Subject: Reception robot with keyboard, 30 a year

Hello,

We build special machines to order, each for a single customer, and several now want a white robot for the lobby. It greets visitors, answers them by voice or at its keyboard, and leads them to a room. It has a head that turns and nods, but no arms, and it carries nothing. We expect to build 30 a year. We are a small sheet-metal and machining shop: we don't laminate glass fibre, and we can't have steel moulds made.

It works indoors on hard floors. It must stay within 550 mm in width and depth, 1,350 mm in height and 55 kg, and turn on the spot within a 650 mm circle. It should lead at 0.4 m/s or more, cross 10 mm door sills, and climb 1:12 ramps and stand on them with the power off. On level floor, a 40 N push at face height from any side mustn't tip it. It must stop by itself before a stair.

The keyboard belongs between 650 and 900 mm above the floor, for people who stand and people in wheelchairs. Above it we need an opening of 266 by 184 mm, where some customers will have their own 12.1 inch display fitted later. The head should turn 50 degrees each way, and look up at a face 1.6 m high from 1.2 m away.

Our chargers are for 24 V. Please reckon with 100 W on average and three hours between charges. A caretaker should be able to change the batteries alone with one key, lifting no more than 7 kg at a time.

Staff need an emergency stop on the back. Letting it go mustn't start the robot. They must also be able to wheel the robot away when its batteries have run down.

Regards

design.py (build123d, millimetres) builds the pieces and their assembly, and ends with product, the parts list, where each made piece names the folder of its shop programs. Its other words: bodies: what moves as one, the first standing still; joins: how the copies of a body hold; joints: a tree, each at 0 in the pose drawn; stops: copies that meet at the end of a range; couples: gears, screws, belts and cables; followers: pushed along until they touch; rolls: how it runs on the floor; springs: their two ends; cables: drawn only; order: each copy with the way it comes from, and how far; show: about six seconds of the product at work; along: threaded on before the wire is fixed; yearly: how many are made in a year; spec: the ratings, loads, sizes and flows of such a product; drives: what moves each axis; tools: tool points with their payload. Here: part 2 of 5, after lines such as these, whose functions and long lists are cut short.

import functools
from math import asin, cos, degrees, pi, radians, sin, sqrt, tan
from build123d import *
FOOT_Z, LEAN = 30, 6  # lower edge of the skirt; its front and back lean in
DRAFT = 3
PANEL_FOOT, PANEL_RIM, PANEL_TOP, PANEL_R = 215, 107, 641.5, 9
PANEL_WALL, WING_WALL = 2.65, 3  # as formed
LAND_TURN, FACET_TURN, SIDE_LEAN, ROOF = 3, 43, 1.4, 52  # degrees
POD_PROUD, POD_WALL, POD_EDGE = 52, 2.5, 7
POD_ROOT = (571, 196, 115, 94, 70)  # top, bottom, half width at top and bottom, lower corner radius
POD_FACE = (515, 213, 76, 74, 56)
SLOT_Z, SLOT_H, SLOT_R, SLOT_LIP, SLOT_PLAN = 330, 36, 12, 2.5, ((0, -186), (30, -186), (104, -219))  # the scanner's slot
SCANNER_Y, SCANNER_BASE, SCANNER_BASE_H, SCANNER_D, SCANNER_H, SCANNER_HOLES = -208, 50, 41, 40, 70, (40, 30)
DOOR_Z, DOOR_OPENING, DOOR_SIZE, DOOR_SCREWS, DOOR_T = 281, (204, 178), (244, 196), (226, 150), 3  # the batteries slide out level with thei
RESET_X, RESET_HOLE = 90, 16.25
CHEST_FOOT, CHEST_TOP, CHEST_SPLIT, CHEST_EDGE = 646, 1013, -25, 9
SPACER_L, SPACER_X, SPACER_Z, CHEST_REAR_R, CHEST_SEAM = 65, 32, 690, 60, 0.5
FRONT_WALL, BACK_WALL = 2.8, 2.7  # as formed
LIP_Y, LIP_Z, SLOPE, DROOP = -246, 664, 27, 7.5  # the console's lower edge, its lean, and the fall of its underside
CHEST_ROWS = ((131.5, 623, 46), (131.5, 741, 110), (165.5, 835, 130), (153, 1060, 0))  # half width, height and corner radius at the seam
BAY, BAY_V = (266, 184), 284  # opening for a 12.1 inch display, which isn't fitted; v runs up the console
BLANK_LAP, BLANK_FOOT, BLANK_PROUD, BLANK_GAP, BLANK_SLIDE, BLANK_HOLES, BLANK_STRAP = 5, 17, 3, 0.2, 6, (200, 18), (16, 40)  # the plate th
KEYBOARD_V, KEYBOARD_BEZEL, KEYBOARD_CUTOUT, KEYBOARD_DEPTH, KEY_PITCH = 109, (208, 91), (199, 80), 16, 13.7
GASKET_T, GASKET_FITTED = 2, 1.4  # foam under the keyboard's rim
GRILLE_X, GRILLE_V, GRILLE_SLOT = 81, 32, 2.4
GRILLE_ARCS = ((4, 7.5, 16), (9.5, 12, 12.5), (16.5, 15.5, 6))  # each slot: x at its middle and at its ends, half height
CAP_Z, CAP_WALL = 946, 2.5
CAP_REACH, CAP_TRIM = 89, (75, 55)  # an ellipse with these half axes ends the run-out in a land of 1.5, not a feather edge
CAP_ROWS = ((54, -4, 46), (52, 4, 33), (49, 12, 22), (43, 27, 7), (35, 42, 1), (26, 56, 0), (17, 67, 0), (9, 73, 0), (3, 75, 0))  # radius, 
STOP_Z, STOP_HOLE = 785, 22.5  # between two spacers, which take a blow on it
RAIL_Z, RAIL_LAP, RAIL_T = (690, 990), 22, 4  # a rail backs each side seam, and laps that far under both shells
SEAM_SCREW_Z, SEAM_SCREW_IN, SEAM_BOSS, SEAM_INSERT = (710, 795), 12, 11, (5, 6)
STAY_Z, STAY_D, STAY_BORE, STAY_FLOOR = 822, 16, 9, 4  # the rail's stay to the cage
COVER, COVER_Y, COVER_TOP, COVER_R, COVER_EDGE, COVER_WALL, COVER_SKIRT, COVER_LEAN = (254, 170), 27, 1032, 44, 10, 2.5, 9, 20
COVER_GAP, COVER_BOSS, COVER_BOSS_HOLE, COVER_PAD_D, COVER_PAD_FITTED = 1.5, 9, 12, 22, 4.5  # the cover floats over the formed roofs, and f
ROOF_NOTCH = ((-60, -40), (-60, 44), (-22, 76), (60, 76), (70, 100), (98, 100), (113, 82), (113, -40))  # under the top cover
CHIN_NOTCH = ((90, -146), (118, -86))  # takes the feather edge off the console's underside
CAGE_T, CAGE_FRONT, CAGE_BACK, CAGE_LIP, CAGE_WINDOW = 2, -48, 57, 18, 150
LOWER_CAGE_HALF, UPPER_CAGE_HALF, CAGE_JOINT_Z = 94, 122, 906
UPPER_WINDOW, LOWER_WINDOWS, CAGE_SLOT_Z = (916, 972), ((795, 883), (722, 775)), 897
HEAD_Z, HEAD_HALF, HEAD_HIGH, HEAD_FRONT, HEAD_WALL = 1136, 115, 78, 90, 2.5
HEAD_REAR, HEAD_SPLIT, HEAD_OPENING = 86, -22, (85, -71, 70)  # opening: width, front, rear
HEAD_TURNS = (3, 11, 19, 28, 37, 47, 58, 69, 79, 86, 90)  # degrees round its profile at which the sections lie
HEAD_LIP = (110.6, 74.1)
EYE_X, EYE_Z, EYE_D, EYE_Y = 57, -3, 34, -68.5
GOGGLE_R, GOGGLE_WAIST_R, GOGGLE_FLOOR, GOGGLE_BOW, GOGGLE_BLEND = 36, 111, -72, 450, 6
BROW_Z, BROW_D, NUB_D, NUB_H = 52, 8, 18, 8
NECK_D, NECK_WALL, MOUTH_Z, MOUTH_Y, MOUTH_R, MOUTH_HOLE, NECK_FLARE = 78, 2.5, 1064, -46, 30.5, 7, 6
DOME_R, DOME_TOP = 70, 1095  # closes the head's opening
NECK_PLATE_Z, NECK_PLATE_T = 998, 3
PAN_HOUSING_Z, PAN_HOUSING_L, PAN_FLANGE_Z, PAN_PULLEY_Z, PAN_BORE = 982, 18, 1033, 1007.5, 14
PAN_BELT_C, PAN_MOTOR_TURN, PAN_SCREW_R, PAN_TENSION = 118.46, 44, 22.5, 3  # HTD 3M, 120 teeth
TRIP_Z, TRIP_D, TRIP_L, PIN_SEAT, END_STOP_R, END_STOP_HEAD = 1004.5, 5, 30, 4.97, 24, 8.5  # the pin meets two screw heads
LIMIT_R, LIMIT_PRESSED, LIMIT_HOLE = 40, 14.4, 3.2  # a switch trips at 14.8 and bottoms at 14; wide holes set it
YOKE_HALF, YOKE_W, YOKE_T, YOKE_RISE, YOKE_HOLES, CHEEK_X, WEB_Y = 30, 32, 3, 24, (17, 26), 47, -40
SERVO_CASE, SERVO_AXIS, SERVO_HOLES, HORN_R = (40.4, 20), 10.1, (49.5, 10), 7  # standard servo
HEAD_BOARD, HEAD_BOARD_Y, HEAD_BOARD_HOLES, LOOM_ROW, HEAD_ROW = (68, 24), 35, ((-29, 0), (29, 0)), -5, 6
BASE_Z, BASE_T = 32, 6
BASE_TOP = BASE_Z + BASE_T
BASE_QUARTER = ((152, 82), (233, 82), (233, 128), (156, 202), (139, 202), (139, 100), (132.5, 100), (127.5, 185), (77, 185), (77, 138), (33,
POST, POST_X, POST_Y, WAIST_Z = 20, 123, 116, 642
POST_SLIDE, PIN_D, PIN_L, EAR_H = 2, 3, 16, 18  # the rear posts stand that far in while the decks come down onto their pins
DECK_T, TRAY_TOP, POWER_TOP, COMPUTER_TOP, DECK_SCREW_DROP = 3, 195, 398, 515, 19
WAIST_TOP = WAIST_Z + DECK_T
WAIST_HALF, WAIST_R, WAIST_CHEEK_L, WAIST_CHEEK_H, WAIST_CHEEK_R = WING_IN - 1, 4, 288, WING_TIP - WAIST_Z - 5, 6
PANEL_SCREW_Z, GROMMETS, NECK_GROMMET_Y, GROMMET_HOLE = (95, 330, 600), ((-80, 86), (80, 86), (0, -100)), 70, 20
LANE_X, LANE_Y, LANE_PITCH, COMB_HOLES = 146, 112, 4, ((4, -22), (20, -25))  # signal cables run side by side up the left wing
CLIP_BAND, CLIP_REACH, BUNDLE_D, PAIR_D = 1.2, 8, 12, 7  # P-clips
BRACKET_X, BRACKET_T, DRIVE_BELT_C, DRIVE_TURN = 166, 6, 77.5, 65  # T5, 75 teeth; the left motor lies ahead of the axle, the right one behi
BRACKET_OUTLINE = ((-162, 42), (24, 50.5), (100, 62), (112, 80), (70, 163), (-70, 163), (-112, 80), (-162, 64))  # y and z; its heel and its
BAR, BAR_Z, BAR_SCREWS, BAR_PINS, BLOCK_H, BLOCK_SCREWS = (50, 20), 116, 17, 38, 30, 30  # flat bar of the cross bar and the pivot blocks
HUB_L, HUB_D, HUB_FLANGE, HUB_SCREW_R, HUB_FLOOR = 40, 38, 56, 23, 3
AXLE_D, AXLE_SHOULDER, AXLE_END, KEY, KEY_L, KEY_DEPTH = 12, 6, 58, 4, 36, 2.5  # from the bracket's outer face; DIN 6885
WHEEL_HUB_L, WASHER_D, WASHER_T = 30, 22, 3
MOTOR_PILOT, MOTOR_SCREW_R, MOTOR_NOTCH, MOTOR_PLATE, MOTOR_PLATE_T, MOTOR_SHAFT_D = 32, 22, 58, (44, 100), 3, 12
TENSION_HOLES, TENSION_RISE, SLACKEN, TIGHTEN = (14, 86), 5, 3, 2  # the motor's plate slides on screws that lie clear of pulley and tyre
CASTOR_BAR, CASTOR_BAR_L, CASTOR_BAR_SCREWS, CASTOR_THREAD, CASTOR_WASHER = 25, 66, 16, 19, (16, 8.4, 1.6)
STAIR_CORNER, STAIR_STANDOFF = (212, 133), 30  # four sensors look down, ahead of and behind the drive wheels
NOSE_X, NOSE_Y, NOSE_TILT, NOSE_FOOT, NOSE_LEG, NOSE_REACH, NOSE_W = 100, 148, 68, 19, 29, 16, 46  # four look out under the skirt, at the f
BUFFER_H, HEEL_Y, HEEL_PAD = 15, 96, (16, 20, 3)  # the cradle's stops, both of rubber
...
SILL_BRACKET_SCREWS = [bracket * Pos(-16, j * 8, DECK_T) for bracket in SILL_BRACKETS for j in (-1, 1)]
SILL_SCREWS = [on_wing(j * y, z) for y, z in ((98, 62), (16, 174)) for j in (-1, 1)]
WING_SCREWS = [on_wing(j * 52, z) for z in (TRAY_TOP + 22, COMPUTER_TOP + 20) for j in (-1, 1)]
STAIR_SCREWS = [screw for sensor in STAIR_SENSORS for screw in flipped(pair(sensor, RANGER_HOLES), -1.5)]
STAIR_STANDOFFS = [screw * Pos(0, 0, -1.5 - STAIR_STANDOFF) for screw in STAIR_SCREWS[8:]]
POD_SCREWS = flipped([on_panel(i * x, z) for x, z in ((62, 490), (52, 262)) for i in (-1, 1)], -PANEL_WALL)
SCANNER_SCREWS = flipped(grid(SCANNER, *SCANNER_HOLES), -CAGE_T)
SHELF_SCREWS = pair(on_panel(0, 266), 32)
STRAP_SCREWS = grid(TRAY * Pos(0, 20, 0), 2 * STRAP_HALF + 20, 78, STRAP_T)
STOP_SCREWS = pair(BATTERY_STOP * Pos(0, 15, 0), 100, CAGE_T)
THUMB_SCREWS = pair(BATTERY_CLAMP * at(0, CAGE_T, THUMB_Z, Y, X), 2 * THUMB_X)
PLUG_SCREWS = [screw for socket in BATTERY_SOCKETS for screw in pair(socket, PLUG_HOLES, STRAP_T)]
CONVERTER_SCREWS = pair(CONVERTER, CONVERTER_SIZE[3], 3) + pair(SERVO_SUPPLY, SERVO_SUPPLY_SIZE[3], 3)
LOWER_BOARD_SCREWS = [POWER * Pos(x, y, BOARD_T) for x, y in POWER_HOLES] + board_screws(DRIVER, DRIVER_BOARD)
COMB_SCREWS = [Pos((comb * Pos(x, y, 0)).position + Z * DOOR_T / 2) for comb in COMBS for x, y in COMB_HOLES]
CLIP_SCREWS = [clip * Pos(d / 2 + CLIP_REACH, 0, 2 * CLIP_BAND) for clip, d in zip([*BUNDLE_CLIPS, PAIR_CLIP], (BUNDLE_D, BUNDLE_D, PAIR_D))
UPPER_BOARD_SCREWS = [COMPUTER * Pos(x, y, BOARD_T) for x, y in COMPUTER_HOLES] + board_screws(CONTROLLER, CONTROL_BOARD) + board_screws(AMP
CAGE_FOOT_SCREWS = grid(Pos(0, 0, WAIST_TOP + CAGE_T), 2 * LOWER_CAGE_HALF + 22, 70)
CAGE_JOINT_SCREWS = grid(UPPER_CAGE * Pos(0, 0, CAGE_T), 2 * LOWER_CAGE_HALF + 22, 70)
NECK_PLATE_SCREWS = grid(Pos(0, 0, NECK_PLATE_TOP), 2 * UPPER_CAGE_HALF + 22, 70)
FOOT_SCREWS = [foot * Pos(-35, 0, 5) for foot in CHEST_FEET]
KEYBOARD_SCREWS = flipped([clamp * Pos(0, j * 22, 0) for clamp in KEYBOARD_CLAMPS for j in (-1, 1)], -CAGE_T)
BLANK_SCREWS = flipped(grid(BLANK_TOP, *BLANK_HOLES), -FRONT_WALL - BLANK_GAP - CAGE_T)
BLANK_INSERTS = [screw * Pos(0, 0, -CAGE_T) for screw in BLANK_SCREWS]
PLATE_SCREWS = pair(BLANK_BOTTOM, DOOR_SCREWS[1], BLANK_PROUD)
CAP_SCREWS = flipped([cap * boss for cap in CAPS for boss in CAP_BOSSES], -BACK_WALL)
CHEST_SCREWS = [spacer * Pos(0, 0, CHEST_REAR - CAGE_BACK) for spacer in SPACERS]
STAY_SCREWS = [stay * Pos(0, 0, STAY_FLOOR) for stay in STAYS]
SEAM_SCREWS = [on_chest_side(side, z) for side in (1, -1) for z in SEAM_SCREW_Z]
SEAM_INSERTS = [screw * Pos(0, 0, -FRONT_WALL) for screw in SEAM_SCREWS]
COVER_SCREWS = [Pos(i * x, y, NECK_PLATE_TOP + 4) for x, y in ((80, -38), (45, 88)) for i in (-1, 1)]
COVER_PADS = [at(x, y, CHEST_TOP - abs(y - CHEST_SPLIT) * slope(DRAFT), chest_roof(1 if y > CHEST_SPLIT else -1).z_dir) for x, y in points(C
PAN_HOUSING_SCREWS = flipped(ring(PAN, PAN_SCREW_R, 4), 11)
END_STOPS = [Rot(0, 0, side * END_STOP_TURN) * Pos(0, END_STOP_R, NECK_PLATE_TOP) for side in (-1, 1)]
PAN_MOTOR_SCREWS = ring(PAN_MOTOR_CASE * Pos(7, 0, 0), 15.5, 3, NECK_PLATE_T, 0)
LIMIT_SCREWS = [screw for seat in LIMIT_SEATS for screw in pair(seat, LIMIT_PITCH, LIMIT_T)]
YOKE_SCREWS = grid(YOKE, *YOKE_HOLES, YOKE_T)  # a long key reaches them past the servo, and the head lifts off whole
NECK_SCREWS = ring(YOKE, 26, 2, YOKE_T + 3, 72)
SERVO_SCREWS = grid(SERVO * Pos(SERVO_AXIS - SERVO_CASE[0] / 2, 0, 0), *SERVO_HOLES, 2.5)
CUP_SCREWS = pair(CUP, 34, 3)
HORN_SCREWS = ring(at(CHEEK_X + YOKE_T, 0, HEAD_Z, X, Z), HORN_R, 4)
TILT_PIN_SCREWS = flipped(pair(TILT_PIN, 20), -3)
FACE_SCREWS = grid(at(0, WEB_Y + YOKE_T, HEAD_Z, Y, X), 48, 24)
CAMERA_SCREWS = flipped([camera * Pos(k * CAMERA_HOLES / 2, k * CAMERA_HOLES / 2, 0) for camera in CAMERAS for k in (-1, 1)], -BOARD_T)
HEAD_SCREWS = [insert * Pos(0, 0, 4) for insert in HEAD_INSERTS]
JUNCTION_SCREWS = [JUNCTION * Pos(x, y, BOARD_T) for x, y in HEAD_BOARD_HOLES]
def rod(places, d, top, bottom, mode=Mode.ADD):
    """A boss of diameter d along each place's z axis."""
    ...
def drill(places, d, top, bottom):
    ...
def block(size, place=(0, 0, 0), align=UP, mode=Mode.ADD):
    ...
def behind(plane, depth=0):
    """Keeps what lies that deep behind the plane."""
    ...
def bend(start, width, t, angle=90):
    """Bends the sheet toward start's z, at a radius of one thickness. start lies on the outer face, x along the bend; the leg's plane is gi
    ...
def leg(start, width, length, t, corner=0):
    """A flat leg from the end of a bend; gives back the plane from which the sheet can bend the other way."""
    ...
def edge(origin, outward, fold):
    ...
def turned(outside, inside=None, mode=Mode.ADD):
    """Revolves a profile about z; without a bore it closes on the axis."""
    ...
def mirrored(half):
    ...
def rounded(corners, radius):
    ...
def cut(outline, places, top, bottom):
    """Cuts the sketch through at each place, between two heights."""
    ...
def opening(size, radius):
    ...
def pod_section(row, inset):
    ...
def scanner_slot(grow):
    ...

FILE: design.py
def make_pod():
    with BuildPart() as room:
        loft([pod_section(POD_ROOT, 1.4 * POD_WALL), Pos(0, 0, POD_PROUD - POD_WALL) * pod_section(POD_FACE, POD_WALL)], ruled=True)
        fillet(faces().sort_by(Axis.Z)[-1].edges(), POD_EDGE - POD_WALL)
        add(scanner_slot(2), mode=Mode.SUBTRACT)
        drill(within(POD, POD_SCREWS), 9, 0, -POD_PROUD - 10)  # bosses
    with BuildPart() as pod:
        loft([pod_section(POD_ROOT, 0), Pos(0, 0, POD_PROUD) * pod_section(POD_FACE, 0)], ruled=True)
        fillet(faces().sort_by(Axis.Z)[-1].edges(), POD_EDGE)
        add(scanner_slot(0), mode=Mode.SUBTRACT)
        fillet(edges(Select.NEW), SLOT_LIP)
        add(room.part, mode=Mode.SUBTRACT)
        scanner = POD.inverse() * SCANNER
        drill([scanner], SCANNER_D + 2, SCANNER_H + 1, SCANNER_BASE_H - 5)  # the pod slides on over the scanner
        block((SCANNER_D + 2, 40, 35), scanner * Pos(0, 20, SCANNER_BASE_H - 5), mode=Mode.SUBTRACT)
        drill(within(POD, POD_SCREWS), 2.8, 0, -16)
    return pod.part


def make_scanner_shelf():
    z = SCANNER.position.Z - 2 * CAGE_T
    root = panel_y(z) + (PANEL_WALL - CAGE_T) / cos(radians(LEAN)) - SCANNER_Y
    with BuildPart() as shelf:
        with BuildSketch():
            with Locations((0, root)):
                Rectangle(SCANNER_BASE, root + SCANNER_BASE / 2, align=(Align.CENTER, Align.MAX))
            fillet(vertices().group_by(Axis.Y)[0], 3)
        extrude(amount=-CAGE_T)
        leg(bend(edge((0, root, 0), Y, -Z), SCANNER_BASE, CAGE_T, 90 + LEAN), SCANNER_BASE, 27, CAGE_T, 3)
        drill(within(SCANNER, SCANNER_SCREWS), CLEAR[3], 0, -CAGE_T)
        drill(within(SCANNER, SHELF_SCREWS), CLINCH_HOLE, 0, -8)
    return shelf.part


# ================================================================ chest
def chest_outline(rows, inset):
    with BuildSketch() as outline:
        Polygon(*mirrored([(x, z) for x, z, _ in rows]), align=None)
        for _, z, radius in rows:
            if radius:
                fillet([v for v in vertices() if abs(v.Y - z) < 0.01], radius)
        if inset:
            offset(amount=-inset)
    return outline.sketch


@functools.cache
def chest_front_body(inset=0, past=0):
    with BuildPart() as body:
        loft([Plane.XZ.offset(d - CHEST_SPLIT) * Pos(0, d * slope(DROOP)) * chest_outline(CHEST_ROWS, inset + d * slope(DRAFT)) for d in (-past, 240)], ruled=True)
        behind(CONSOLE, inset)
        behind(chest_roof(-1), inset)
        fillet([*faces().filter_by(CONSOLE)[0].edges(), *faces().sort_by(Axis.Z)[-1].edges().sort_by(Axis.Y)[1:-1]], CHEST_EDGE - inset)
        behind(Plane.YX.offset(past - CHEST_FOOT))
    return body.part


@functools.cache
def chest_back_body(inset=0, past=0):
    rows = ((CHEST_ROWS[0][0], CHEST_FOOT - 60, 0), *CHEST_ROWS[1:])
    with BuildPart() as body:
        loft([Plane.XZ.offset(-d - CHEST_SPLIT) * chest_outline(rows, inset + d * slope(DRAFT)) for d in (-past, 200)], ruled=True)
        behind(CHEST_BACK_FACE, inset)
        fillet(faces().filter_by(CHEST_BACK_FACE).sort_by(Axis.Y)[-1].edges().sort_by(Axis.Z)[1:-1], CHEST_REAR_R - inset)
        behind(chest_roof(1), inset)
        behind(Plane.YX.offset(past - CHEST_FOOT))
        fillet(faces().sort_by(Axis.Z)[-1].edges().sort_by(Axis.Y)[1:], CHEST_EDGE - inset)
    return body.part


def grille():
    with BuildSketch() as slots:
        for side in (-1, 1):
            for middle, end, high in GRILLE_ARCS:
                with BuildLine(mode=Mode.PRIVATE) as arc:
                    ThreePointArc((side * end, -high), (side * middle, 0), (side * end, high))
                SlotArc(arc.edge(), GRILLE_SLOT)
    return slots.sketch


def make_chest_front():
    with BuildPart() as shell:
        add(chest_front_body())
        add(chest_front_body(FRONT_WALL, 1), mode=Mode.SUBTRACT)
        behind(Plane.ZX.offset(CHEST_SPLIT), CHEST_SEAM)
        cut(opening(BAY, 3), [CONSOLE.location * Pos(0, BAY_V, 0)], 1, -FRONT_WALL - 1)
        cut(opening(KEYBOARD_CUTOUT, 3), [KEYBOARD_SEAT], 1, -FRONT_WALL - 1)
        cut(grille(), GRILLES, 1, -FRONT_WALL - 1)
        cut(rounded(mirrored(CHIN_NOTCH), 9), [Pos(0, 0, CHEST_FOOT)], 12, -1)
        drill(COVER_SCREWS[:2], COVER_BOSS_HOLE, 10, -2)  # for the top cover's bosses
        drill(SEAM_SCREWS, COVER_HOLE, 1, -FRONT_WALL - 1)
        drill(PLATE_SCREWS, CLEAR[4], 1, -BLANK_PROUD - FRONT_WALL - 1)
    return shell.part


def make_chest_back():
    with BuildPart() as shell:
        add(chest_back_body())
        add(chest_back_body(BACK_WALL, 1), mode=Mode.SUBTRACT)
        cut(rounded(ROOF_NOTCH, 8), [TOP_COVER], 2, -12)
        drill(COVER_SCREWS[2:], COVER_BOSS_HOLE, 8, -4)
        drill([STOP], STOP_HOLE, 1, -BACK_WALL - 1)
        drill([RELEASE], RESET_HOLE, 1, -BACK_WALL - 1)
        drill(CHEST_SCREWS, CLEAR[4], 1, -BACK_WALL - 1)
        drill(CAP_SCREWS, 4, 1, -BACK_WALL - 1)
    return shell.part


def rail_lap(body, wall, end):
    """The part of the left rail that lies against one shell."""
    with BuildPart() as lap:
        block((CHEST_ROWS[2][0] - LOWER_CAGE_HALF, RAIL_LAP, RAIL_Z[1] - RAIL_Z[0]), (LOWER_CAGE_HALF, CHEST_SPLIT + end * RAIL_LAP / 2, RAIL_Z[0]), (Align.MIN, Align.CENTER, Align.MIN))
        add(body(wall + RAIL_T, 1), mode=Mode.SUBTRACT)
        if end < 0:
            rod(STAYS[:1], STAY_D, CHEST_ROWS[2][0] - LOWER_CAGE_HALF, 0)
            chamfer(edges().sort_by(Axis.X)[0], 1)  # it slides on along the cage
            rod(SEAM_INSERTS[:2], SEAM_BOSS, -1, -SEAM_INSERT[1] - 2)
        add(body(wall, 1), mode=Mode.INTERSECT)
    return lap.part


@functools.cache
def make_left_seam_rail():  # bonded into the chest's back and screwed to the cage; the console slides on over it
    with BuildPart() as rail:
        add([rail_lap(chest_front_body, FRONT_WALL, -1), rail_lap(chest_back_body, BACK_WALL, 1)])
        drill(STAY_SCREWS[:1], STAY_BORE, 80, 0)
        drill(STAY_SCREWS[:1], COVER_HOLE, 0, -STAY_FLOOR)
        drill(SEAM_INSERTS[:2], SEAM_INSERT[0], 1, -SEAM_INSERT[1] - 2)
        drill(CAP_SCREWS[3:5], STAY_BORE, RAIL_T + 1, -1)
    return rail.part


def make_right_seam_rail():
    with BuildPart() as rail:
        mirror(make_left_seam_rail(), Plane.YZ)
    return rail.part


def cap_body(inset):
    with BuildPart() as body:
        for radius, high, run_out in CAP_ROWS:
            radius, run_out = max(radius - inset, 2), run_out * (1 - inset / 16)
            with BuildSketch(Plane.XY.offset(high - inset * high / CAP_ROWS[-1][1])), Locations((0, -run_out / 2)):
                Ellipse(radius + run_out / 2, radius, rotation=90)
        loft()
    return body.part


@functools.cache
def make_left_shoulder_cap():
    with BuildPart() as room:
        add(cap_body(CAP_WALL))
        drill(CAP_BOSSES, 9, 70, -8)
    with BuildPart() as cap:
        add(cap_body(0))
        add(room.part, mode=Mode.SUBTRACT)
        with BuildSketch(Plane.XZ):  # the foot follows the drafted back shell and lets the front one slide under it
            Polygon((-60, 0), (0, 0), (60, -60 * slope(DRAFT)), (60, -9), (-60, -9), align=None)
        extrude(amount=120, both=True, mode=Mode.SUBTRACT)
        with BuildSketch(), Locations((0, CAP_TRIM[0] - CAP_REACH)):
            Rectangle(120, CAP_REACH, align=(Align.CENTER, Align.MAX))
            Ellipse(*CAP_TRIM, rotation=90, mode=Mode.SUBTRACT)
        extrude(amount=9, both=True, mode=Mode.SUBTRACT)
        drill(CAP_BOSSES, 2.8, 13, -1)
    return cap.part


def make_right_shoulder_cap():
    with BuildPart() as cap:
        mirror(make_left_shoulder_cap(), Plane.XZ)
    return cap.part


def make_chest_foot():  # bonded inside the console
    with BuildPart() as foot:
        with BuildSketch(Plane.XZ):
            Polygon((-45, 0), (-24, 0), (0, 36), (0, 70), (-4, 70), (-4, 38), (-26, 5), (-45, 5), align=None)
        extrude(amount=13, both=True)
        with BuildSketch(Plane.XZ.offset(10), Plane.XZ.offset(-13)):
            Polygon((-44, 5), (-26, 5), (-4, 38), (-4, 68), align=None)
        extrude(amount=3, dir=-Y)
        drill(within(CHEST_FEET[0], FOOT_SCREWS[:1]), CLEAR[4] + 0.5, 0, -5)
    return foot.part


def make_keyboard_clamp():
    half = KEYBOARD_BEZEL[1] / 2 + 2 - 2 * CAGE_T
    with BuildPart() as clamp:
        block((16, 2 * half, CAGE_T), align=DOWN)
        for end in (-1, 1):
            leg(bend(edge((0, end * half, -CAGE_T), end * Y, Z), 16, CAGE_T), 16, KEYBOARD_DEPTH - GASKET_FITTED - FRONT_WALL - CAGE_T, CAGE_T, 2)
        drill(within(KEYBOARD_CLAMPS[0], KEYBOARD_SCREWS[:2]), CLEAR[3], 0, -CAGE_T)
    return clamp.part


def make_keyboard_gasket():  # keeps spills out, and the clamps tight whatever the wall
    with BuildPart() as gasket:
        extrude(opening(KEYBOARD_BEZEL, 4), amount=GASKET_T)
        extrude(opening(KEYBOARD_CUTOUT, 3), amount=GASKET_T, mode=Mode.SUBTRACT)
    return gasket.part


def make_display_plate():  # keeps hands out until a display is fitted
    with BuildPart() as plate:
        extrude(Pos(0, (BLANK_LAP - BLANK_FOOT) / 2) * opening((BAY[0] + 2 * BLANK_LAP, BAY[1] + BLANK_LAP + BLANK_FOOT), 6), amount=BLANK_PROUD)
        extrude(Pos(0, BLANK_SLIDE / 2) * opening((BAY[0] - 1, BAY[1] - 1 - BLANK_SLIDE), 3), amount=-FRONT_WALL - BLANK_GAP)
        drill(within(BLANK, PLATE_SCREWS), CLEAR[4], 0, -BLANK_PROUD)
        drill(within(BLANK, BLANK_INSERTS), 4, 0, -4.5)
    return plate.part


def make_plate_strap():  # hooks behind the console's wall above the opening
    with BuildPart() as strap:
        block((*BLANK_STRAP, CAGE_T), align=DOWN)
        drill(within(BLANK_STRAPS[0], BLANK_SCREWS[:2]), CLEAR[3], 0, -CAGE_T)
    return strap.part


def make_top_cover():
    screws, top = within(TOP_COVER, COVER_SCREWS), COVER_TOP - CHEST_TOP
    with BuildPart() as cover:
        for inset, mode in ((0, Mode.ADD), (COVER_WALL, Mode.SUBTRACT)):
            with BuildPart(mode=mode):
                with BuildSketch(Plane.XY.offset(-COVER_SKIRT)), Locations((0, COVER_Y)):
                    RectangleRounded(COVER[0] - 2 * inset, COVER[1] - 2 * inset, COVER_R - inset)
                extrude(amount=top + COVER_SKIRT - inset, taper=COVER_LEAN)
                fillet(faces().sort_by(Axis.Z)[-1].edges(), COVER_EDGE - inset)
        with BuildSketch(Plane.YZ):  # the rim follows the chest's roof
            Polygon(*[(CHEST_SPLIT + d, COVER_GAP - abs(d) * slope(DRAFT)) for d in (-200, 0, 200)], (CHEST_SPLIT, -40), align=None)
        extrude(amount=150, both=True, mode=Mode.SUBTRACT)
        rod(screws, COVER_BOSS, COVER_TOP - NECK_PLATE_TOP - 4 - COVER_WALL + 0.2, -4)
        rod(within(TOP_COVER, COVER_PADS), COVER_PAD_D, COVER_PAD_FITTED + 5, COVER_PAD_FITTED)
        drill(screws, 6.4, 40, 0)
        drill(screws, CLEAR[3], 0, -4)
        drill([Pos(0, 0, top)], NECK_D + 2 * NECK_FLARE + 3, 0, -1.2)  # the neck runs in this recess, which keeps dust out
        drill([Pos(0, 0, top)], 42, 0, -COVER_WALL)
    return cover.part


def make_cover_pad():
    with BuildPart() as pad:
        rod([Pos()], COVER_PAD_D, PAD_T, 0)
        drill([Pos()], COVER_BOSS_HOLE, PAD_T, 0)
    return pad.part


def cage_windows(spans, floor):
    for low, high in spans:
        with Locations((0, (low + high) / 2 - floor)):
            RectangleRounded(CAGE_WINDOW, high - low, 5, mode=Mode.SUBTRACT)


def make_lower_cage():
    t, high, depth = CAGE_T, CAGE_JOINT_Z - WAIST_TOP, CAGE_BACK - CAGE_FRONT - 2 * CAGE_T
    with BuildPart() as cage:
        with BuildSketch(Plane.XZ):
            with Locations((0, high / 2)):
                Rectangle(2 * (LOWER_CAGE_HALF - 2 * t), high - 4 * t)
                Rectangle(2 * (LOWER_CAGE_HALF - 6 * t), high - 1)
            cage_windows(LOWER_WINDOWS, WAIST_TOP)
            with Locations((0, CAGE_SLOT_Z - WAIST_TOP)), GridLocations(54, 0, 3, 1):
                SlotOverall(40, 6, mode=Mode.SUBTRACT)
        extrude(amount=t)
        for side in (-1, 1):
            leg(bend(edge((side * (LOWER_CAGE_HALF - 2 * t), 0, high / 2), side * X, -Y), high - 4 * t, t), high - 4 * t, depth, t)
            for z, way in ((2 * t, -Z), (high - 2 * t, Z)):
                leg(bend(edge((side * (LOWER_CAGE_HALF - t), 3 - CAGE_BACK - 6, z), way, side * X), 90, t), 90, CAGE_LIP - t + 1, t, 3)
        drill(within(LOWER_CAGE, CAGE_FOOT_SCREWS), CLEAR[4], 0, -t)
        drill(within(LOWER_CAGE, CAGE_JOINT_SCREWS + SPACERS + STAYS + CLIP_SCREWS[1:]), CLINCH_HOLE, 0, -5)
    return cage.part


def make_upper_cage():
    t, high, half = CAGE_T, NECK_PLATE_Z - CAGE_JOINT_Z, UPPER_CAGE_HALF - 2 * CAGE_T
    front, rear = CAGE_FRONT, CAGE_BACK - 2 * CAGE_T
    with BuildPart() as cage:
        block((2 * half, rear - front, t), (0, (front + rear) / 2, 0))
        for side in (-1, 1):
            width = rear - front - 2
            wall = leg(bend(edge((side * half, front + width / 2, 0), side * X, Z), width, t), width, high - 4 * t, t)
            leg(bend(wall, width, t), width, CAGE_LIP - t + 1, t, 3)
        back = bend(edge((0, rear, 0), Y, Z), 2 * half - 4, t)
        with BuildSketch(back):
            Rectangle(2 * half - 4, high - 2 * t - 0.5, align=(Align.CENTER, Align.MIN))
            cage_windows([UPPER_WINDOW], CAGE_JOINT_Z + 2 * t)
        extrude(amount=t, dir=back.z_dir)
        drill(within(UPPER_CAGE, CAGE_JOINT_SCREWS), CLEAR[4], 0, -t)
        drill(within(UPPER_CAGE, NECK_PLATE_SCREWS + CLIP_SCREWS[:1]), CLINCH_HOLE, 0, -NECK_PLATE_T - t)
    return cage.part


# ================================================================ neck and head
def make_neck_plate():
    half = UPPER_CAGE_HALF + CAGE_LIP + 1
    with BuildPart() as plate:
        extrude(rounded(mirrored([(half, CAGE_FRONT), (half, 62), (112, 108)]), 8), amount=NECK_PLATE_T, dir=Z)
        drill([Pos()], HUB_D, NECK_PLATE_T, 0)
        with BuildSketch(Plane(NECK_PLATE.inverse() * PAN_MOTOR)):  # slots, to tighten the belt
            SlotCenterToCenter(PAN_TENSION, 12.4)
            with Locations(*points(within(PAN_MOTOR, PAN_MOTOR_SCREWS))):
                SlotCenterToCenter(PAN_TENSION, CLEAR[3])
        extrude(amount=NECK_PLATE_T, mode=Mode.SUBTRACT)
        drill(within(NECK_PLATE, NECK_PLATE_SCREWS), CLEAR[4], 10, -10)
        drill(within(NECK_PLATE, COVER_SCREWS + PAN_HOUSING_SCREWS), 3, 10, -10)
        drill(within(NECK_PLATE, END_STOPS), CLEAR[5], 0, -NECK_PLATE_T)
        drill(within(NECK_PLATE, LIMIT_SCREWS), LIMIT_HOLE, 0, -10)
        drill(within(NECK_PLATE, GROMMET_PLACES[-1:]), GROMMET_HOLE, 0, -NECK_PLATE_T)
    return plate.part


def make_pan_housing():
    with BuildPart() as housing:
        turned(PAN_HOUSING_OUTSIDE, PAN_HOUSING_INSIDE)
        drill(within(PAN, PAN_HOUSING_SCREWS), CLEAR[3], 0, -5)
        drill(within(PAN, END_STOPS), 5, 0, -NECK_PLATE_T - 5)
    return housing.part


def make_pan_shaft():
    with BuildPart() as shaft:
        turned(PAN_SHAFT_OUTSIDE, PAN_SHAFT_INSIDE)
        turned(((OUTER_CLIP / 2, 0), (OUTER_CLIP / 2, -CLIP_GROOVE)), ((11, 0), (11, -CLIP_GROOVE)), Mode.SUBTRACT)
        block((20, 2, PAN_FLAT[2]), (0, -PAN_FLAT[0] - 1, PAN_FLAT[1]), mode=Mode.SUBTRACT)  # for the pulley's set screw
        drill(within(PAN, [TRIP_PIN]), PIN_SEAT, 8, -2)
        drill(within(PAN, YOKE_SCREWS), 3, -YOKE_T, -YOKE_T - 5)
    return shaft.part


def yoke_cheek(side):
    """Half of the fork that carries the head."""
    t, half, high = YOKE_T, YOKE_HALF - 2 * YOKE_T, HEAD_Z - PAN_FLANGE_Z + YOKE_RISE
    with BuildSketch() as foot:
        Rectangle(2 * half, YOKE_W)
        RectangleRounded(2 * half - 14, 64, 14)
        Circle(9, mode=Mode.SUBTRACT)
        with Locations((side * (half + 0.25), 0)):
            Rectangle(2 * half, 70, mode=Mode.INTERSECT)
    extrude(foot.sketch, amount=t)
    leg(bend(edge((side * half, 0, 0), side * X, Z), YOKE_W, t), YOKE_W, high - 2 * t, t, 6)
    drill(within(YOKE, YOKE_SCREWS), CLEAR[3], 0, -t)
    drill(within(YOKE, SERVO_SCREWS + CUP_SCREWS + NECK_SCREWS), 3, 0, -3 - t)


def make_servo_cheek():
    with BuildPart() as cheek:
        yoke_cheek(1)
        cut(opening((SERVO_CASE[0] + 0.6, SERVO_CASE[1] + 0.6), 0.8), within(YOKE, [SERVO * Pos(SERVO_AXIS - SERVO_CASE[0] / 2, 0, 0)]), 0, -YOKE_T)
        drill(within(YOKE, [SERVO * Pos(SERVO_AXIS + 0.5, 0, 0)]), 5, 0, -YOKE_T)  # lets the servo's lead through
    return cheek.part


def make_bearing_cheek():
    with BuildPart() as cheek:
        yoke_cheek(-1)
        drill(within(YOKE, [CUP]), 14, 0, -YOKE_T)
    return cheek.part


def make_bearing_cup():
    with BuildPart() as cup:
        turned(CUP_OUTSIDE, CUP_INSIDE)
        drill(within(CUP, CUP_SCREWS), CLEAR[3], 0, -3)
    return cup.part


def make_tilt_pin():
    with BuildPart() as pin:
        turned(TILT_PIN_OUTSIDE)
        drill(within(TILT_PIN, TILT_PIN_SCREWS), CLEAR[3], 0, -3)
    return pin.part


def make_head_bracket():
    t, high = YOKE_T, 36
    with BuildPart() as bracket:
        block((2 * (CHEEK_X - t), t, high), (0, WEB_Y + t / 2, -high / 2))
        for side in (-1, 1):
            leg(bend(edge((side * (CHEEK_X - t), WEB_Y, 0), side * X, Y), high, t), high, 16 - WEB_Y - 2 * t, t, 15)
        drill(within(HEAD, HORN_SCREWS + FACE_SCREWS), CLEAR[3], 0, -t)
        drill([at(CHEEK_X, 0, 0, X)], 6, t, 0)
        drill(within(HEAD, [TILT_PIN]), 11, t, 0)
        drill(within(HEAD, TILT_PIN_SCREWS), 3, 0, -3 - t)
    return bracket.part

def make_neck():
    mouth = at(0, MOUTH_Y, MOUTH_Z - PAN_FLANGE_Z, -Y, X)
    foot, top = COVER_TOP - PAN_FLANGE_Z, DOME_TOP - PAN_FLANGE_Z
    with BuildPart() as neck:
        for inset, mode in ((0, Mode.ADD), (NECK_WALL, Mode.SUBTRACT)):
            with BuildPart(mode=mode):
                with BuildSketch(Plane.XZ):
                    with Locations((0, HEAD_Z - PAN_FLANGE_Z)):
                        Circle(DOME_R - inset)
                    with Locations((0, foot)):
                        Rectangle(NECK_D - 2 * inset, 70, align=(Align.CENTER, Align.MIN))
                    if not inset:  # the foot flares out onto the top cover
                        with Locations((NECK_D / 2, foot)):
                            Rectangle(2 * NECK_FLARE, NECK_FLARE + 1, align=(Align.CENTER, Align.MIN))
                        with Locations((NECK_D / 2 + NECK_FLARE, foot + NECK_FLARE + 1)):
                            Circle(NECK_FLARE, mode=Mode.SUBTRACT)
                    with Locations((0, foot)):
                        Rectangle(100, top - foot, align=(Align.MIN, Align.MIN), mode=Mode.INTERSECT)
                revolve(axis=Axis.Z)
                with BuildPart():
                    rod([mouth], 2 * (MOUTH_R - inset), -2.4 * inset, MOUTH_Y + 10)
                    if not inset:
                        fillet(edges().sort_by(Axis.Y)[0], 3)
                        with BuildSketch(Plane(mouth.position, X, Z)):  # the mouth's dished ring round a low cone; it ends at the dome, whose wall stays whole
                            Polygon((5, 0.01), (22, 3.5), (24, 0), (24, -1), (5, -1), align=None)
                        revolve(axis=Axis(mouth.position, Y), mode=Mode.SUBTRACT)
        drill([mouth], MOUTH_HOLE, 1, -8)
        drill(within(YOKE, [MICROPHONE]), 9.9, 0, -8)
        for screw in within(YOKE, NECK_SCREWS):
            block((17, 14, 3), screw * Pos(2.5, 0, 0), DOWN)
        drill(within(YOKE, NECK_SCREWS), CLEAR[3], 0, -3)
        with BuildPart():  # bosses of the head board
            rod(within(YOKE, JUNCTION_SCREWS), 7, -BOARD_T, -20)
            with Locations((0, 0, HEAD_Z - PAN_FLANGE_Z)):
                Sphere(DOME_R - 1, mode=Mode.INTERSECT)
        drill(within(YOKE, JUNCTION_SCREWS), 2.3, -BOARD_T, -10.2)
    return neck.part


@functools.cache
def head_body(inset=0):
    """An oval seen from the front, fuller at the face than at the back."""
    rows = [(depth * cos(radians(t)) ** (2 / power), sin(radians(t))) for depth, power, turns in ((inset - HEAD_FRONT, 2.8, HEAD_TURNS), (HEAD_REAR - inset, 2.3, HEAD_TURNS[-2::-1])) for t in turns]
    with BuildPart() as body:
        for y, share in rows:
            with BuildSketch(Plane.XZ.offset(-y)):
                Ellipse(share * (HEAD_HALF - inset), share * (HEAD_HIGH - inset))
        loft()
    return body.part


def goggle_outline(grow):
    r, waist = GOGGLE_R + grow, GOGGLE_WAIST_R - grow
    rise = sqrt((r + waist) ** 2 - EYE_X ** 2)
    x, y = EYE_X * waist / (r + waist), rise * r / (r + waist)
    with BuildSketch() as outline:
        with BuildLine():
            for e in (-1, 1):
                ThreePointArc((e * x, y), (e * (EYE_X + r), 0), (e * x, -y))
                ThreePointArc((-x, e * y), (0, e * (rise - waist)), (x, e * y))
        make_face()
    return outline.sketch


def goggle_recess(grow):
    with BuildPart() as recess:
        loft([Plane.XZ.offset(y) * Pos(0, EYE_Z) * goggle_outline(grow + flare) for y, flare in ((50, -4), (100, 3))], ruled=True)
        with Locations((0, GOGGLE_FLOOR + grow + GOGGLE_BOW, 0)):
            Cylinder(GOGGLE_BOW, 200, mode=Mode.SUBTRACT)
        fillet(faces().filter_by(GeomType.CYLINDER).edges(), GOGGLE_BLEND + grow)
    return recess.part


def head_opening():
    width, front, rear = HEAD_OPENING
    with BuildSketch() as outline:
        with Locations((0, front)):
            Rectangle(width, rear - front, align=(Align.CENTER, Align.MIN))
        fillet(vertices().group_by(Axis.Y)[0], 18)
        fillet(vertices().group_by(Axis.Y)[-1], 38)
    return outline.sketch


def make_head_front():
    eyes, brow, inserts = within(HEAD, EYES), within(HEAD, [BROW]), within(HEAD, HEAD_INSERTS)
    bracket_screws, camera_screws = within(HEAD, FACE_SCREWS), within(HEAD, CAMERA_SCREWS)
    with BuildPart() as room:  # what is taken out of the room stands as bosses
        add(head_body(HEAD_WALL))
        add(goggle_recess(HEAD_WALL), mode=Mode.SUBTRACT)
        drill(bracket_screws, 7, -YOKE_T, -40)
        drill(camera_screws, 5.6, -BOARD_T, -24)
        drill(inserts, 9, 2, -50)
        drill(brow, BROW_D + 5, 20, -10)
        with BuildSketch(Plane.XZ.offset(-HEAD_SPLIT - 1)):
            Rectangle(3 * HEAD_HALF, 3 * HEAD_HIGH)
            Ellipse(HEAD_LIP[0] - 1.8, HEAD_LIP[1] - 1.8, mode=Mode.SUBTRACT)
        extrude(amount=20, mode=Mode.SUBTRACT)
    with BuildPart() as face:
        add(head_body())
        behind(Plane.ZX.offset(HEAD_SPLIT))
        add(goggle_recess(0), mode=Mode.SUBTRACT)
        add(room.part, mode=Mode.SUBTRACT)
        with BuildSketch(Plane.XZ.offset(-HEAD_SPLIT - 4)):  # the lip that centres the back
            Ellipse(*HEAD_LIP)
            Ellipse(HEAD_LIP[0] - 1.8, HEAD_LIP[1] - 1.8, mode=Mode.SUBTRACT)
        extrude(amount=4)
        rod(eyes, EYE_D + 5, 0.5, -6)
        drill(eyes, EYE_D + 0.3, 8, -2)
        drill(eyes, 20, 0, -8)
        drill(brow, BROW_D + 0.2, 20, -11)
        cut(head_opening(), [Pos()], -30, -HEAD_HIGH - 1)
        drill(bracket_screws, 2.3, -YOKE_T, -14)
        drill(camera_screws, 1.7, -BOARD_T, -9)
        drill(inserts, 4, 0, -8)
    return face.part


def make_head_back():
    screws = within(HEAD, HEAD_SCREWS)
    with BuildPart() as room:
        add(head_body(HEAD_WALL))
        drill(screws, 10, 100, -6)
    with BuildPart() as back:
        add(head_body())
        behind(Plane.XZ.offset(-HEAD_SPLIT))
        add(room.part, mode=Mode.SUBTRACT)
        cut(head_opening(), [Pos()], -30, -HEAD_HIGH - 1)
        drill(screws, 6.6, 100, 0)
        drill(screws, CLEAR[3], 0, -4)
        drill(within(HEAD, [NUB]), NUB_D + 0.4, 2, 0)
        drill(within(HEAD, [NUB]), 6.2, 0, -4)
    return back.part


def make_eye_window():
    with BuildPart() as window:
        rod([Pos()], EYE_D, 0, -2)
    return window.part


# ================================================================ frame and running gear
def make_base_plate():
    with BuildPart() as plate:
        with BuildSketch():
            add(rounded(mirrored([*[(x, -y) for x, y in BASE_QUARTER[::-1]], *BASE_QUARTER]), 3))
            with Locations(*points(POSTS[::2])):
                Circle(CLEAR[6] / 2, mode=Mode.SUBTRACT)
            with Locations(*[(x, y - (POST_SLIDE - 1) / 2) for x, y in points(POSTS[1::2])]):
                SlotCenterToCenter(POST_SLIDE + 1, CLEAR[6], rotation=90, mode=Mode.SUBTRACT)
        extrude(amount=BASE_T)
        cut(opening((24, 30), 3), within(BASE, [sensor * Pos(0, end * -8, 0) for sensor, end in zip(both(CORNER_SENSORS), (-1, 1, -1, 1))]), STAIR_STANDOFF + BASE_T, 0)  # the corner sensors look through these notches
        for screws, d in ((BLOCK_FOOT_SCREWS + CASTOR_BAR_FOOT_SCREWS, CLEAR[6]), (both(SILL_BRACKET_SCREWS) + NOSE_SCREWS, 4), (STAIR_STANDOFFS, 3)):
            drill(within(BASE, screws), d, 0, -12)
    return plate.part


def make_post():
    high = WAIST_Z - BASE_TOP
    with BuildPart() as post:
        block((POST, POST, high))
        drill([Pos(0, 0, high), Rot(180, 0, 0)], 6, 0, -18)
        drill([at(0, 0, top - DECK_SCREW_DROP - BASE_TOP, Y) for top in DECK_TOPS], 5, POST, -POST)
        drill([at(0, 0, z - BASE_TOP, X) for z in PANEL_SCREW_Z], 4, POST, -POST)
        drill([at(0, 0, pin.position.Z - BASE_TOP, Y) for pin in DECK_PINS[::4]], PIN_D, POST, -POST)
    return post.part


def deck(top, tabs, holes):
    """A channel between the posts, with an arm into each wing. tabs: (y, width, 1 up to a wing or -1 down to a sill); holes: (screws, diameter)."""
    t, home = DECK_T, Pos(0, 0, top)
    half, end, waist = POST_X - POST / 2 - 2, POST_Y + POST / 2 - DECK_T, POST_Y - POST / 2 - 3
    tip = round(wing_x(top) - 20)
    with BuildPart() as plate:
        with BuildSketch():
            quarter = [(tip, 76), (150, waist), (half, waist), (half, end)]
            Polygon(*mirrored([*[(x, -y) for x, y in quarter[::-1]], *quarter]), align=None)
            fillet([v for v in vertices() if abs(v.Y) < end - 1], 4)
        extrude(amount=-t)
        for j in (-1, 1):
            flange = bend(edge((0, j * end, 0), j * Y, -Z), 2 * half, t)
            with BuildSketch(flange):
                Rectangle(2 * half, 6, align=(Align.CENTER, Align.MIN))
                with Locations((0, DECK_SCREW_DROP - 2 * t)):
                    RectangleRounded(2 * POST_X + 17, EAR_H, 3)
            extrude(amount=t, dir=flange.z_dir)
        for y, width, way in tabs:
            root = wing_x(top + (t if way > 0 else -2 * t), WING_WALL + 2 * t)
            for i in (-1, 1):
                block((root - tip, width, t), (i * (root + tip) / 2, y, -t))
                leg(bend(edge((i * root, y, -t * (way > 0)), i * X, way * Z), width, t, 90 + way * SIDE_LEAN), width, 27, t, 4)
        drill(within(home, [screw for screw in DECK_SCREWS if abs(screw.position.Z - top) < 30]), CLEAR[5], 0, -t)
        for screws, d in holes:
            drill(within(home, screws), d, 0, -14)
    return plate.part


def make_battery_tray():
    tabs = ((-52, 30, 1), (52, 30, 1), (0, 56, -1))
    return deck(TRAY_TOP, tabs, [(both(WING_SCREWS[:2] + SILL_SCREWS[2:]) + STRAP_SCREWS + STOP_SCREWS + SEAT_SCREWS[2:], CLINCH_HOLE), (flipped(BUFFERS), CLEAR[6])])


def make_power_deck():
    return deck(POWER_TOP, (), [(LOWER_BOARD_SCREWS + COMB_SCREWS[:4], 3), (CONVERTER_SCREWS, CLINCH_HOLE)])


def make_computer_deck():
    return deck(COMPUTER_TOP, ((0, 132, 1),), [(UPPER_BOARD_SCREWS + COMB_SCREWS[4:], 3), (both(WING_SCREWS[2:]), CLINCH_HOLE)])


def make_cable_comb():  # the cables snap past a nose into its slot
    with BuildPart() as comb:
        with BuildSketch():
            with Locations((17, -13)):
                RectangleRounded(46, 38, 2)
            with Locations((4 * LANE_PITCH, 0)):
                SlotCenterToCenter(8 * LANE_PITCH + 0.4, 3.1, mode=Mode.SUBTRACT)
            with Locations((10 * LANE_PITCH - 3, 0)):
                Rectangle(10, 2.5, mode=Mode.SUBTRACT)
            with Locations(*COMB_HOLES):
                Circle(CLEAR[3] / 2, mode=Mode.SUBTRACT)
        extrude(amount=DOOR_T / 2, both=True)
    return comb.part


def make_waist_plate():  # its cheeks close the tips of the wings
    t, half = DECK_T, WAIST_HALF - 2 * DECK_T
    with BuildPart() as plate:
        with BuildSketch():
            RectangleRounded(2 * half, -2 * panel_y(PANEL_TOP), WAIST_R)
        extrude(amount=t)
        for side in (-1, 1):
            leg(bend(edge((side * half, 0, 0), side * X, Z), WAIST_CHEEK_L, t), WAIST_CHEEK_L, WAIST_CHEEK_H - 2 * t, t, WAIST_CHEEK_R)
        drill(within(WAIST, POST_TOP_SCREWS), POST_TOP_HOLE, 0, -t)
        drill(within(WAIST, CAGE_FOOT_SCREWS + FOOT_SCREWS), CLINCH_HOLE, 0, -10)
        drill(within(WAIST, GROMMET_PLACES[:-1]), GROMMET_HOLE, 0, -t)
    return plate.part


def make_drive_bracket():  # a side of the sprung cradle; it has a seat for either motor, so both sides are alike
    with BuildPart() as bracket:
        extrude(rounded(BRACKET_OUTLINE, 8), amount=BRACKET_T, dir=Z)
        with BuildSketch() as notch, Locations((MOTOR_NOTCH / 2 - SLACKEN, 0)):  # the motor slides in this notch
            SlotCenterToCenter(MOTOR_NOTCH, MOTOR_NOTCH)
        for home, side in zip(BRACKETS, SIDES):
            cut(notch.sketch, within(home, [side * MOTOR]), 0, -BRACKET_T)
            drill(within(home, [side * screw for screw in TENSION_SCREWS]), 4, 0, -10)
        for places, d in (([HUB], HUB_D), (HUB_SCREWS, 4), (BAR_END_SCREWS, CLEAR[6]), (BAR_END_PINS, PIN_D), (PIVOTS[:1], 10)):
            drill(within(BRACKETS[0], places), d, 12, -12)
    return bracket.part


def make_cross_bar():  # ties both sides of the cradle, so that the robot doesn't roll on its springs
    with BuildPart() as bar:
        Box(*BAR, 2 * (BRACKET_X - BRACKET_T))
        drill(within(CROSS_BAR, both(BAR_END_SCREWS)), 6, -BRACKET_T, -BRACKET_T - 16)
        drill(within(CROSS_BAR, both(BAR_END_PINS)), PIN_D, -BRACKET_T, -PIN_L - 3)
        drill(within(CROSS_BAR, SPRINGS), 4, 0, -11)
    return bar.part


def make_pivot_block():
    with BuildPart() as pivot:
        block((*BAR[::-1], BLOCK_H))
        drill(within(BLOCKS[0], PIVOTS[:1]), 6, 0, -BAR[1])
        drill(within(BLOCKS[0], BLOCK_FOOT_SCREWS[:2]), 6, -BASE_T, -BASE_T - 16)
    return pivot.part


def make_motor_plate():
    with BuildPart() as plate:
        with BuildSketch():
            RectangleRounded(*MOTOR_PLATE, 8)
            Circle(MOTOR_PILOT / 2 + 0.1, mode=Mode.SUBTRACT)
            with PolarLocations(MOTOR_SCREW_R, 4, 45):
                Circle(CLEAR[5] / 2, mode=Mode.SUBTRACT)
            with Locations((TENSION_RISE + (SLACKEN - TIGHTEN) / 2, 0)), GridLocations(*TENSION_HOLES, 2, 2):
                SlotCenterToCenter(SLACKEN + TIGHTEN, CLEAR[4], mode=Mode.SUBTRACT)
        extrude(amount=MOTOR_PLATE_T)
    return plate.part


def make_bearing_housing():
    with BuildPart() as housing:
        turned(HUB_OUTSIDE, HUB_INSIDE)
        drill([Pos(0, 0, HUB_GROOVE)], INNER_CLIP, CLIP_GROOVE, 0)
        drill(within(HUB, HUB_SCREWS), CLEAR[4], 0, -6)
    return housing.part


def make_axle():
    with BuildPart() as axle:
        turned(AXLE_OUTSIDE)
        with BuildSketch(Plane(KEYWAY)):
            SlotOverall(KEY_L, KEY)
        extrude(amount=KEY, mode=Mode.SUBTRACT)
        drill([Pos(0, 0, AXLE_END)], 5, 0, -13)
    return axle.part


def make_wheel_washer():
    with BuildPart() as washer:
        rod([Pos()], WASHER_D, WASHER_T, 0)
        drill([Pos()], CLEAR[5], WASHER_T, 0)
    return washer.part


def make_castor_bar():  # carries an omni wheel on each end
    with BuildPart() as bar:
        block((CASTOR_BAR_L, CASTOR_BAR, CASTOR_BAR))
        drill(within(CASTOR_BARS[0], CASTOR_WASHERS[:2]), 8, 0, -CASTOR_THREAD)
        drill(within(CASTOR_BARS[0], CASTOR_BAR_FOOT_SCREWS[:2]), 6, -BASE_T, -BASE_T - 16)
    return bar.part


def make_sensor_bracket():  # holds a stair sensor beside a castor, and aims it outward
    t = DECK_T
    with BuildPart() as bracket:
        leg(edge((0, 0, 0), Y, Z), NOSE_W, NOSE_FOOT, t, 4)
        leg(bend(edge((0, 0, 0), -Y, Z), NOSE_W, t, NOSE_TILT), NOSE_W, NOSE_LEG, t, 3)
        cut(opening((30.4, 14), 0.8), [NOSE_SEAT], t, 0)
        drill(within(NOSE_BRACKETS[0], STAIR_SCREWS[:2]), 3, 0, -6)
        drill(within(NOSE_BRACKETS[0], NOSE_SCREWS[:2]), CLEAR[4], 0, -t)
    return bracket.part


def make_heel_pad():  # the cradle lands on it
    with BuildPart() as pad:
        extrude(opening(HEEL_PAD[:2], 3), amount=HEEL_PAD[2])
    return pad.part


def make_spring_seat():
    with BuildPart() as seat:
        rod([Pos()], SEAT_D, SEAT_T, 0)
        drill([Pos()], CLEAR[4], SEAT_T, 0)
    return seat.part


def make_drive_spring():
    with BuildPart() as spring:
        rod([Pos()], SPRING_D, SPRING_FITTED, 0)
        drill([Pos()], SPRING_D - 2 * SPRING_WIRE, SPRING_FITTED, 0)
    return spring.part


def make_sill_bracket():
    t = DECK_T
    with BuildPart() as bracket:
        leg(edge((0, 0, 0), -X, Z), 32, 25, t, 4)
        leg(bend(edge((0, 0, 0), X, Z), 32, t, 90 + SIDE_LEAN), 32, 27, t, 4)
        drill(within(SILL_BRACKETS[0], SILL_BRACKET_SCREWS[:2]), CLEAR[4], 0, -t)
        drill(within(SILL_BRACKETS[0], SILL_SCREWS[:1]), CLINCH_HOLE, 0, -10)
    return bracket.part


def make_battery_strap():  # a hoop whose walls guide the batteries in, and carry their sockets and the clamp
    t, front, rear, low = STRAP_T, -STRAP_W / 2, CLAMP_Y - 2 * STRAP_T, 2 * STRAP_T - STRAP_H
    foot, (reach, high) = rear - front - 6, STRAP_FLANGE
    with BuildPart() as strap:
        block((2 * (STRAP_HALF - 2 * t), STRAP_W, t))
        for side in (-1, 1):
            bend(edge((side * (STRAP_HALF - 2 * t), 0, t), side * X, -Z), STRAP_W, t)
            with BuildSketch(Plane.YZ.offset(side * STRAP_HALF)) as wall:
                Polygon((front, -t), (front, low), (rear, low), (rear, low + high + 8), (-front, -20), (-front, -t), align=None)
            extrude(wall.sketch, amount=t, dir=-side * X)
            leg(bend(edge((side * (STRAP_HALF - t), front + foot / 2, low), -Z, side * X), foot, t), foot, 15, t, 4)
            leg(bend(edge((side * (STRAP_HALF - t), rear, low + 4 + high / 2), Y, side * X), high, t), high, reach, t, 3)
        cut(opening((17, 9.5), 1), within(STRAP, BATTERY_SOCKETS), t, 0)
        for screws, d in ((STRAP_SCREWS, CLEAR[4]), (PLUG_SCREWS, CLEAR[3]), (THUMB_SCREWS, CLINCH_HOLE)):
            drill(within(STRAP, screws), d, 0, -CAGE_T - t)
    return strap.part


def make_battery_pad():
    with BuildPart() as pad:
        extrude(opening((124, 16), 3), amount=PAD_T)
    return pad.part


def angle(width, high, screws):
    t = CAGE_T
    leg(edge((0, 2 * t, 0), Y, Z), width, 20, t, 3)
    leg(bend(edge((0, 2 * t, 0), -Y, Z), width, t), width, high, t, 3)
    drill(screws, CLEAR[4], 0, -t)


def make_battery_stop():
    with BuildPart() as stop:
        angle(130, 18, within(BATTERY_STOP, STOP_SCREWS))
    return stop.part


def make_battery_clamp():  # two thumb screws draw it up, and squeeze both pads
    with BuildPart() as clamp:
        angle(CLAMP_W, 24, within(BATTERY_CLAMP, THUMB_SCREWS))
    return clamp.part


def circuit_board(size, holes=None):
    with BuildSketch() as outline:
        RectangleRounded(*size, 3)
        with Locations(*(holes or points(board_screws(Pos(), size)))):
            Circle(1.6, mode=Mode.SUBTRACT)
    extrude(outline.sketch, amount=BOARD_T)


def make_power_board():  # fuses, low-voltage cut-off, stop relays with their precharge, brake output and pan motor driver
    with BuildPart() as board:
        circuit_board(POWER_BOARD, POWER_HOLES)
    return board.part


def make_control_board():  # reads encoders and range sensors and runs the drives
    with BuildPart() as board:
        circuit_board(CONTROL_BOARD)
    return board.part


def make_head_board():  # the head's leads meet the body's loom here
    with BuildPart() as board:
        circuit_board(HEAD_BOARD, HEAD_BOARD_HOLES)
    return board.part


# ================================================================ bought parts, to their catalogue sizes
def hexagon(across_flats, top, bottom, mode=Mode.ADD):
    with BuildSketch(Plane.XY.offset(bottom)) as section:
        RegularPolygon(across_flats / 2, 6, major_radius=False)
    extrude(section.sketch, amount=top - bottom, mode=mode)


def shank(d, length):
    return [(d / 2, 0), (d / 2, 0.12 * d - length), (0.38 * d, -length)]


@functools.cache
def cap_screw(d, length):  # ISO 4762
    head, key = {2: (3.8, 1.5), 3: (5.5, 2.5), 4: (7, 3), 5: (8.5, 4), 8: (13, 6)}[d]
    with BuildPart() as screw:
        turned([(head / 2 - 0.1 * d, d), (head / 2, 0.9 * d), (head / 2, 0), *shank(d, length)])
        hexagon(key, d, 0.45 * d, Mode.SUBTRACT)
    return screw.part


@functools.cache
def button_screw(d, length):  # ISO 7380
    head, key = {3: (5.7, 2), 4: (7.6, 2.5), 5: (9.5, 3), 6: (10.5, 4)}[d]
    with BuildPart() as screw:
        turned([(0.62 * key, 0.55 * d), (0.4 * head, 0.33 * d), (head / 2, 0.08 * d), (head / 2, 0), *shank(d, length)])
        hexagon(key, 0.55 * d, 0.2 * d, Mode.SUBTRACT)
    return screw.part


@functools.cache
def tapping_screw(d, length):  # pan head
    with BuildPart() as screw:
        turned([(0.62 * d, 0.83 * d), (0.95 * d, 0.48 * d), (0.95 * d, 0), (d / 2, 0), (d / 2, 0.8 * d - length), (0.1 * d, -length)])
        for size in ((d, 0.2 * d, 0.4 * d), (0.2 * d, d, 0.4 * d)):
            block(size, (0, 0, 0.83 * d), DOWN, Mode.SUBTRACT)
    return screw.part


@functools.cache
def set_screw(d, length):  # ISO 4026
    with BuildPart() as screw:
        turned(shank(d, length))
        hexagon(d / 2, 0, -0.45 * min(length, d), Mode.SUBTRACT)
    return screw.part


@functools.cache
def shoulder_screw(length):  # ISO 7379, 8 with M6
    with BuildPart() as screw:
        turned([(6, length + 5.5), (6.5, length + 5), (6.5, length), (3.99, length), (3.99, 0), *shank(6, 11)])
        hexagon(4, length + 5.5, length + 2.2, Mode.SUBTRACT)
    return screw.part


@functools.cache
def thumb_screw():  # M4 x 12, with collar
    with BuildPart() as screw:
        turned([(7.6, 9.5), (8, 9.1), (8, 6.4), (7.6, 6), (4, 6), (4, 0), *shank(4, 12)])
        for groove in ring(Pos(), 8, 46, 6):
            block((0.6, 0.6, 3.5), groove * Rot(0, 0, 45), mode=Mode.SUBTRACT)
    return screw.part


@functools.cache
def spring_pin():  # ISO 8752
    with BuildPart() as pin:
        turned([(PIN_D / 2 - 0.3, 0), (PIN_D / 2, -0.6), (PIN_D / 2, 0.6 - PIN_L), (PIN_D / 2 - 0.3, -PIN_L)], [(PIN_D / 2 - 0.6, 0), (PIN_D / 2 - 0.6, -PIN_L)])
        block((PIN_D, 0.4, PIN_L), (PIN_D / 2, 0, 0), DOWN, Mode.SUBTRACT)
    return pin.part


@functools.cache
def buffer_stud():
    with BuildPart() as stud:
        turned([(2.4, 18), (3, 17.4), (3, 0), (11.5, 0), (11.5, -2)])
    return stud.part


@functools.cache
def buffer():
    with BuildPart() as rubber:
        turned([(12.5, 0), (10.5, -BUFFER_H)])
        fillet(edges().sort_by(Axis.Z)[0], 1.5)
        drill([Pos()], 23, 0, -2)
    return rubber.part


@functools.cache
def nut(d, across_flats, high, collar=0):
    with BuildPart() as body:
        hexagon(across_flats, high, 0)
        if collar:
            rod([Pos()], 0.9 * across_flats, high + collar, high)
        drill([Pos()], d, high + collar, 0)
    return body.part


@functools.cache
def sleeve(d, bore, top, bottom=0):
    with BuildPart() as body:
        rod([Pos()], d, top, bottom)
        if bore:
            drill([Pos()], bore, top, bottom)
    return body.part


@functools.cache
def clinch_nut():
    with BuildPart() as body:
        turned([(3.95, 2), (3.95, 0), (CLINCH_HOLE / 2, 0), (CLINCH_HOLE / 2, -0.9)], [(2, 2), (2, -0.9)])
    return body.part


@functools.cache
def p_clip(d):
    with BuildPart() as clip:
        block((d / 2 + CLIP_REACH + 5, 10, 2 * CLIP_BAND), align=(Align.MIN, Align.CENTER, Align.MIN))
        loop = [at(0, 0, d / 2 + CLIP_BAND, Y)]
        rod(loop, d + 2 * CLIP_BAND - 0.02, 5, -5)
        drill(loop, d, 5, -5)
        drill([Pos(d / 2 + CLIP_REACH, 0, 0)], 4.4, 2 * CLIP_BAND, 0)
    return clip.part


@functools.cache
def standoff(d, across_flats, length, stud):
    with BuildPart() as body:
        hexagon(across_flats, length, 0)
        rod([Pos()], d, 0, -stud)
        drill([Pos()], d, length, length - 2 * d - (d > 3) * 2)
    return body.part


def inner_ring(bearing):
    return sleeve(bearing[3], bearing[0], bearing[2])


@functools.cache
def outer_ring(bearing):  # with its seals
    _, outside, width, inner = bearing
    r, seal, gap = outside / 2, outside / 2 - (outside - inner) / 4, inner / 2 + 0.25
    with BuildPart() as body:
        turned([(r - 0.3, width), (r, width - 0.3), (r, 0.3), (r - 0.3, 0)], [(seal, width), (seal, width - 0.3), (gap, width - 0.3), (gap, 0.3), (seal, 0.3), (seal, 0)])
    return body.part


@functools.cache
def circlip(groove, width, lug, gap):
    """Sprung into its groove; width and lug are negative in a bore."""
    with BuildPart() as clip:
        with BuildSketch():
            Circle(groove / 2 + max(width, 0))
            Circle(groove / 2 + min(width, 0), mode=Mode.SUBTRACT)
            with PolarLocations(groove / 2 + lug / 2, 2, -90 - gap, 2 * gap, endpoint=True):
                Circle(abs(lug) / 2 - 0.1)
                Circle(abs(lug) / 5, mode=Mode.SUBTRACT)
            with Locations((0, -groove / 2)):
                Rectangle(groove * radians(gap) - abs(lug), 12, mode=Mode.SUBTRACT)
        extrude(amount=CLIP_T)
    return clip.part


@functools.cache
def parallel_key():
    with BuildPart() as key:
        with BuildSketch():
            SlotOverall(KEY_L, KEY)
        extrude(amount=KEY)
    return key.part


def keyed_bore(length):
    drill([Pos()], AXLE_D, length, -length)
    block((AXLE_D / 2 + 1.8, KEY, 2 * length), (0, 0, 0), (Align.MIN, Align.CENTER, Align.CENTER), Mode.SUBTRACT)


def set_screw_place(size, radius):
    """In the pulley's hub, or between its teeth if it has none."""
    return at(radius, 0, size[10] / 2 or size[8] + size[6] / 2, X)


@functools.cache
def pulley(size, bore, screw, keyed=False):
    teeth, _, outside, depth, mouth, floor, face, flange, flange_t, hub, hub_l = size
    with BuildPart() as wheel:
        with BuildSketch(Plane.XY.offset(hub_l + flange_t)):
            groove = ((outside / 2, -mouth / 2), (outside / 2 - depth, -floor / 2), (outside / 2 - depth, floor / 2), (outside / 2, mouth / 2))
            Circle(outside / 2)
            with PolarLocations(0, teeth):
                Polygon(*groove, align=None, mode=Mode.SUBTRACT)
        extrude(amount=face)
        if flange:
            rod([Pos(0, 0, hub_l), Pos(0, 0, hub_l + flange_t + face)], flange, flange_t, 0)
        if hub_l:
            rod([Pos()], hub, hub_l, 0)
        if keyed:
            keyed_bore(30)
        else:
            drill([Pos()], bore, 30, 0)
        drill([set_screw_place(size, 0)], screw, hub, 0)
    return wheel.part


def belt_runs(first, second, centres):
    """Pitch radii, the slant of the runs, and where the belt's first tooth lies along it."""
    r1, r2 = (size[0] * size[1] / (2 * pi) for size in (first, second))
    slant = asin((r1 - r2) / centres)
    return r1, r2, slant, (r1 * (pi / 2 - slant)) % first[1]


def second_pulley_turn(first, second, centres):
    r1, r2, slant, phase = belt_runs(first, second, centres)
    return degrees(pi / 2 - slant - (phase - centres * cos(slant)) % second[1] / r2)
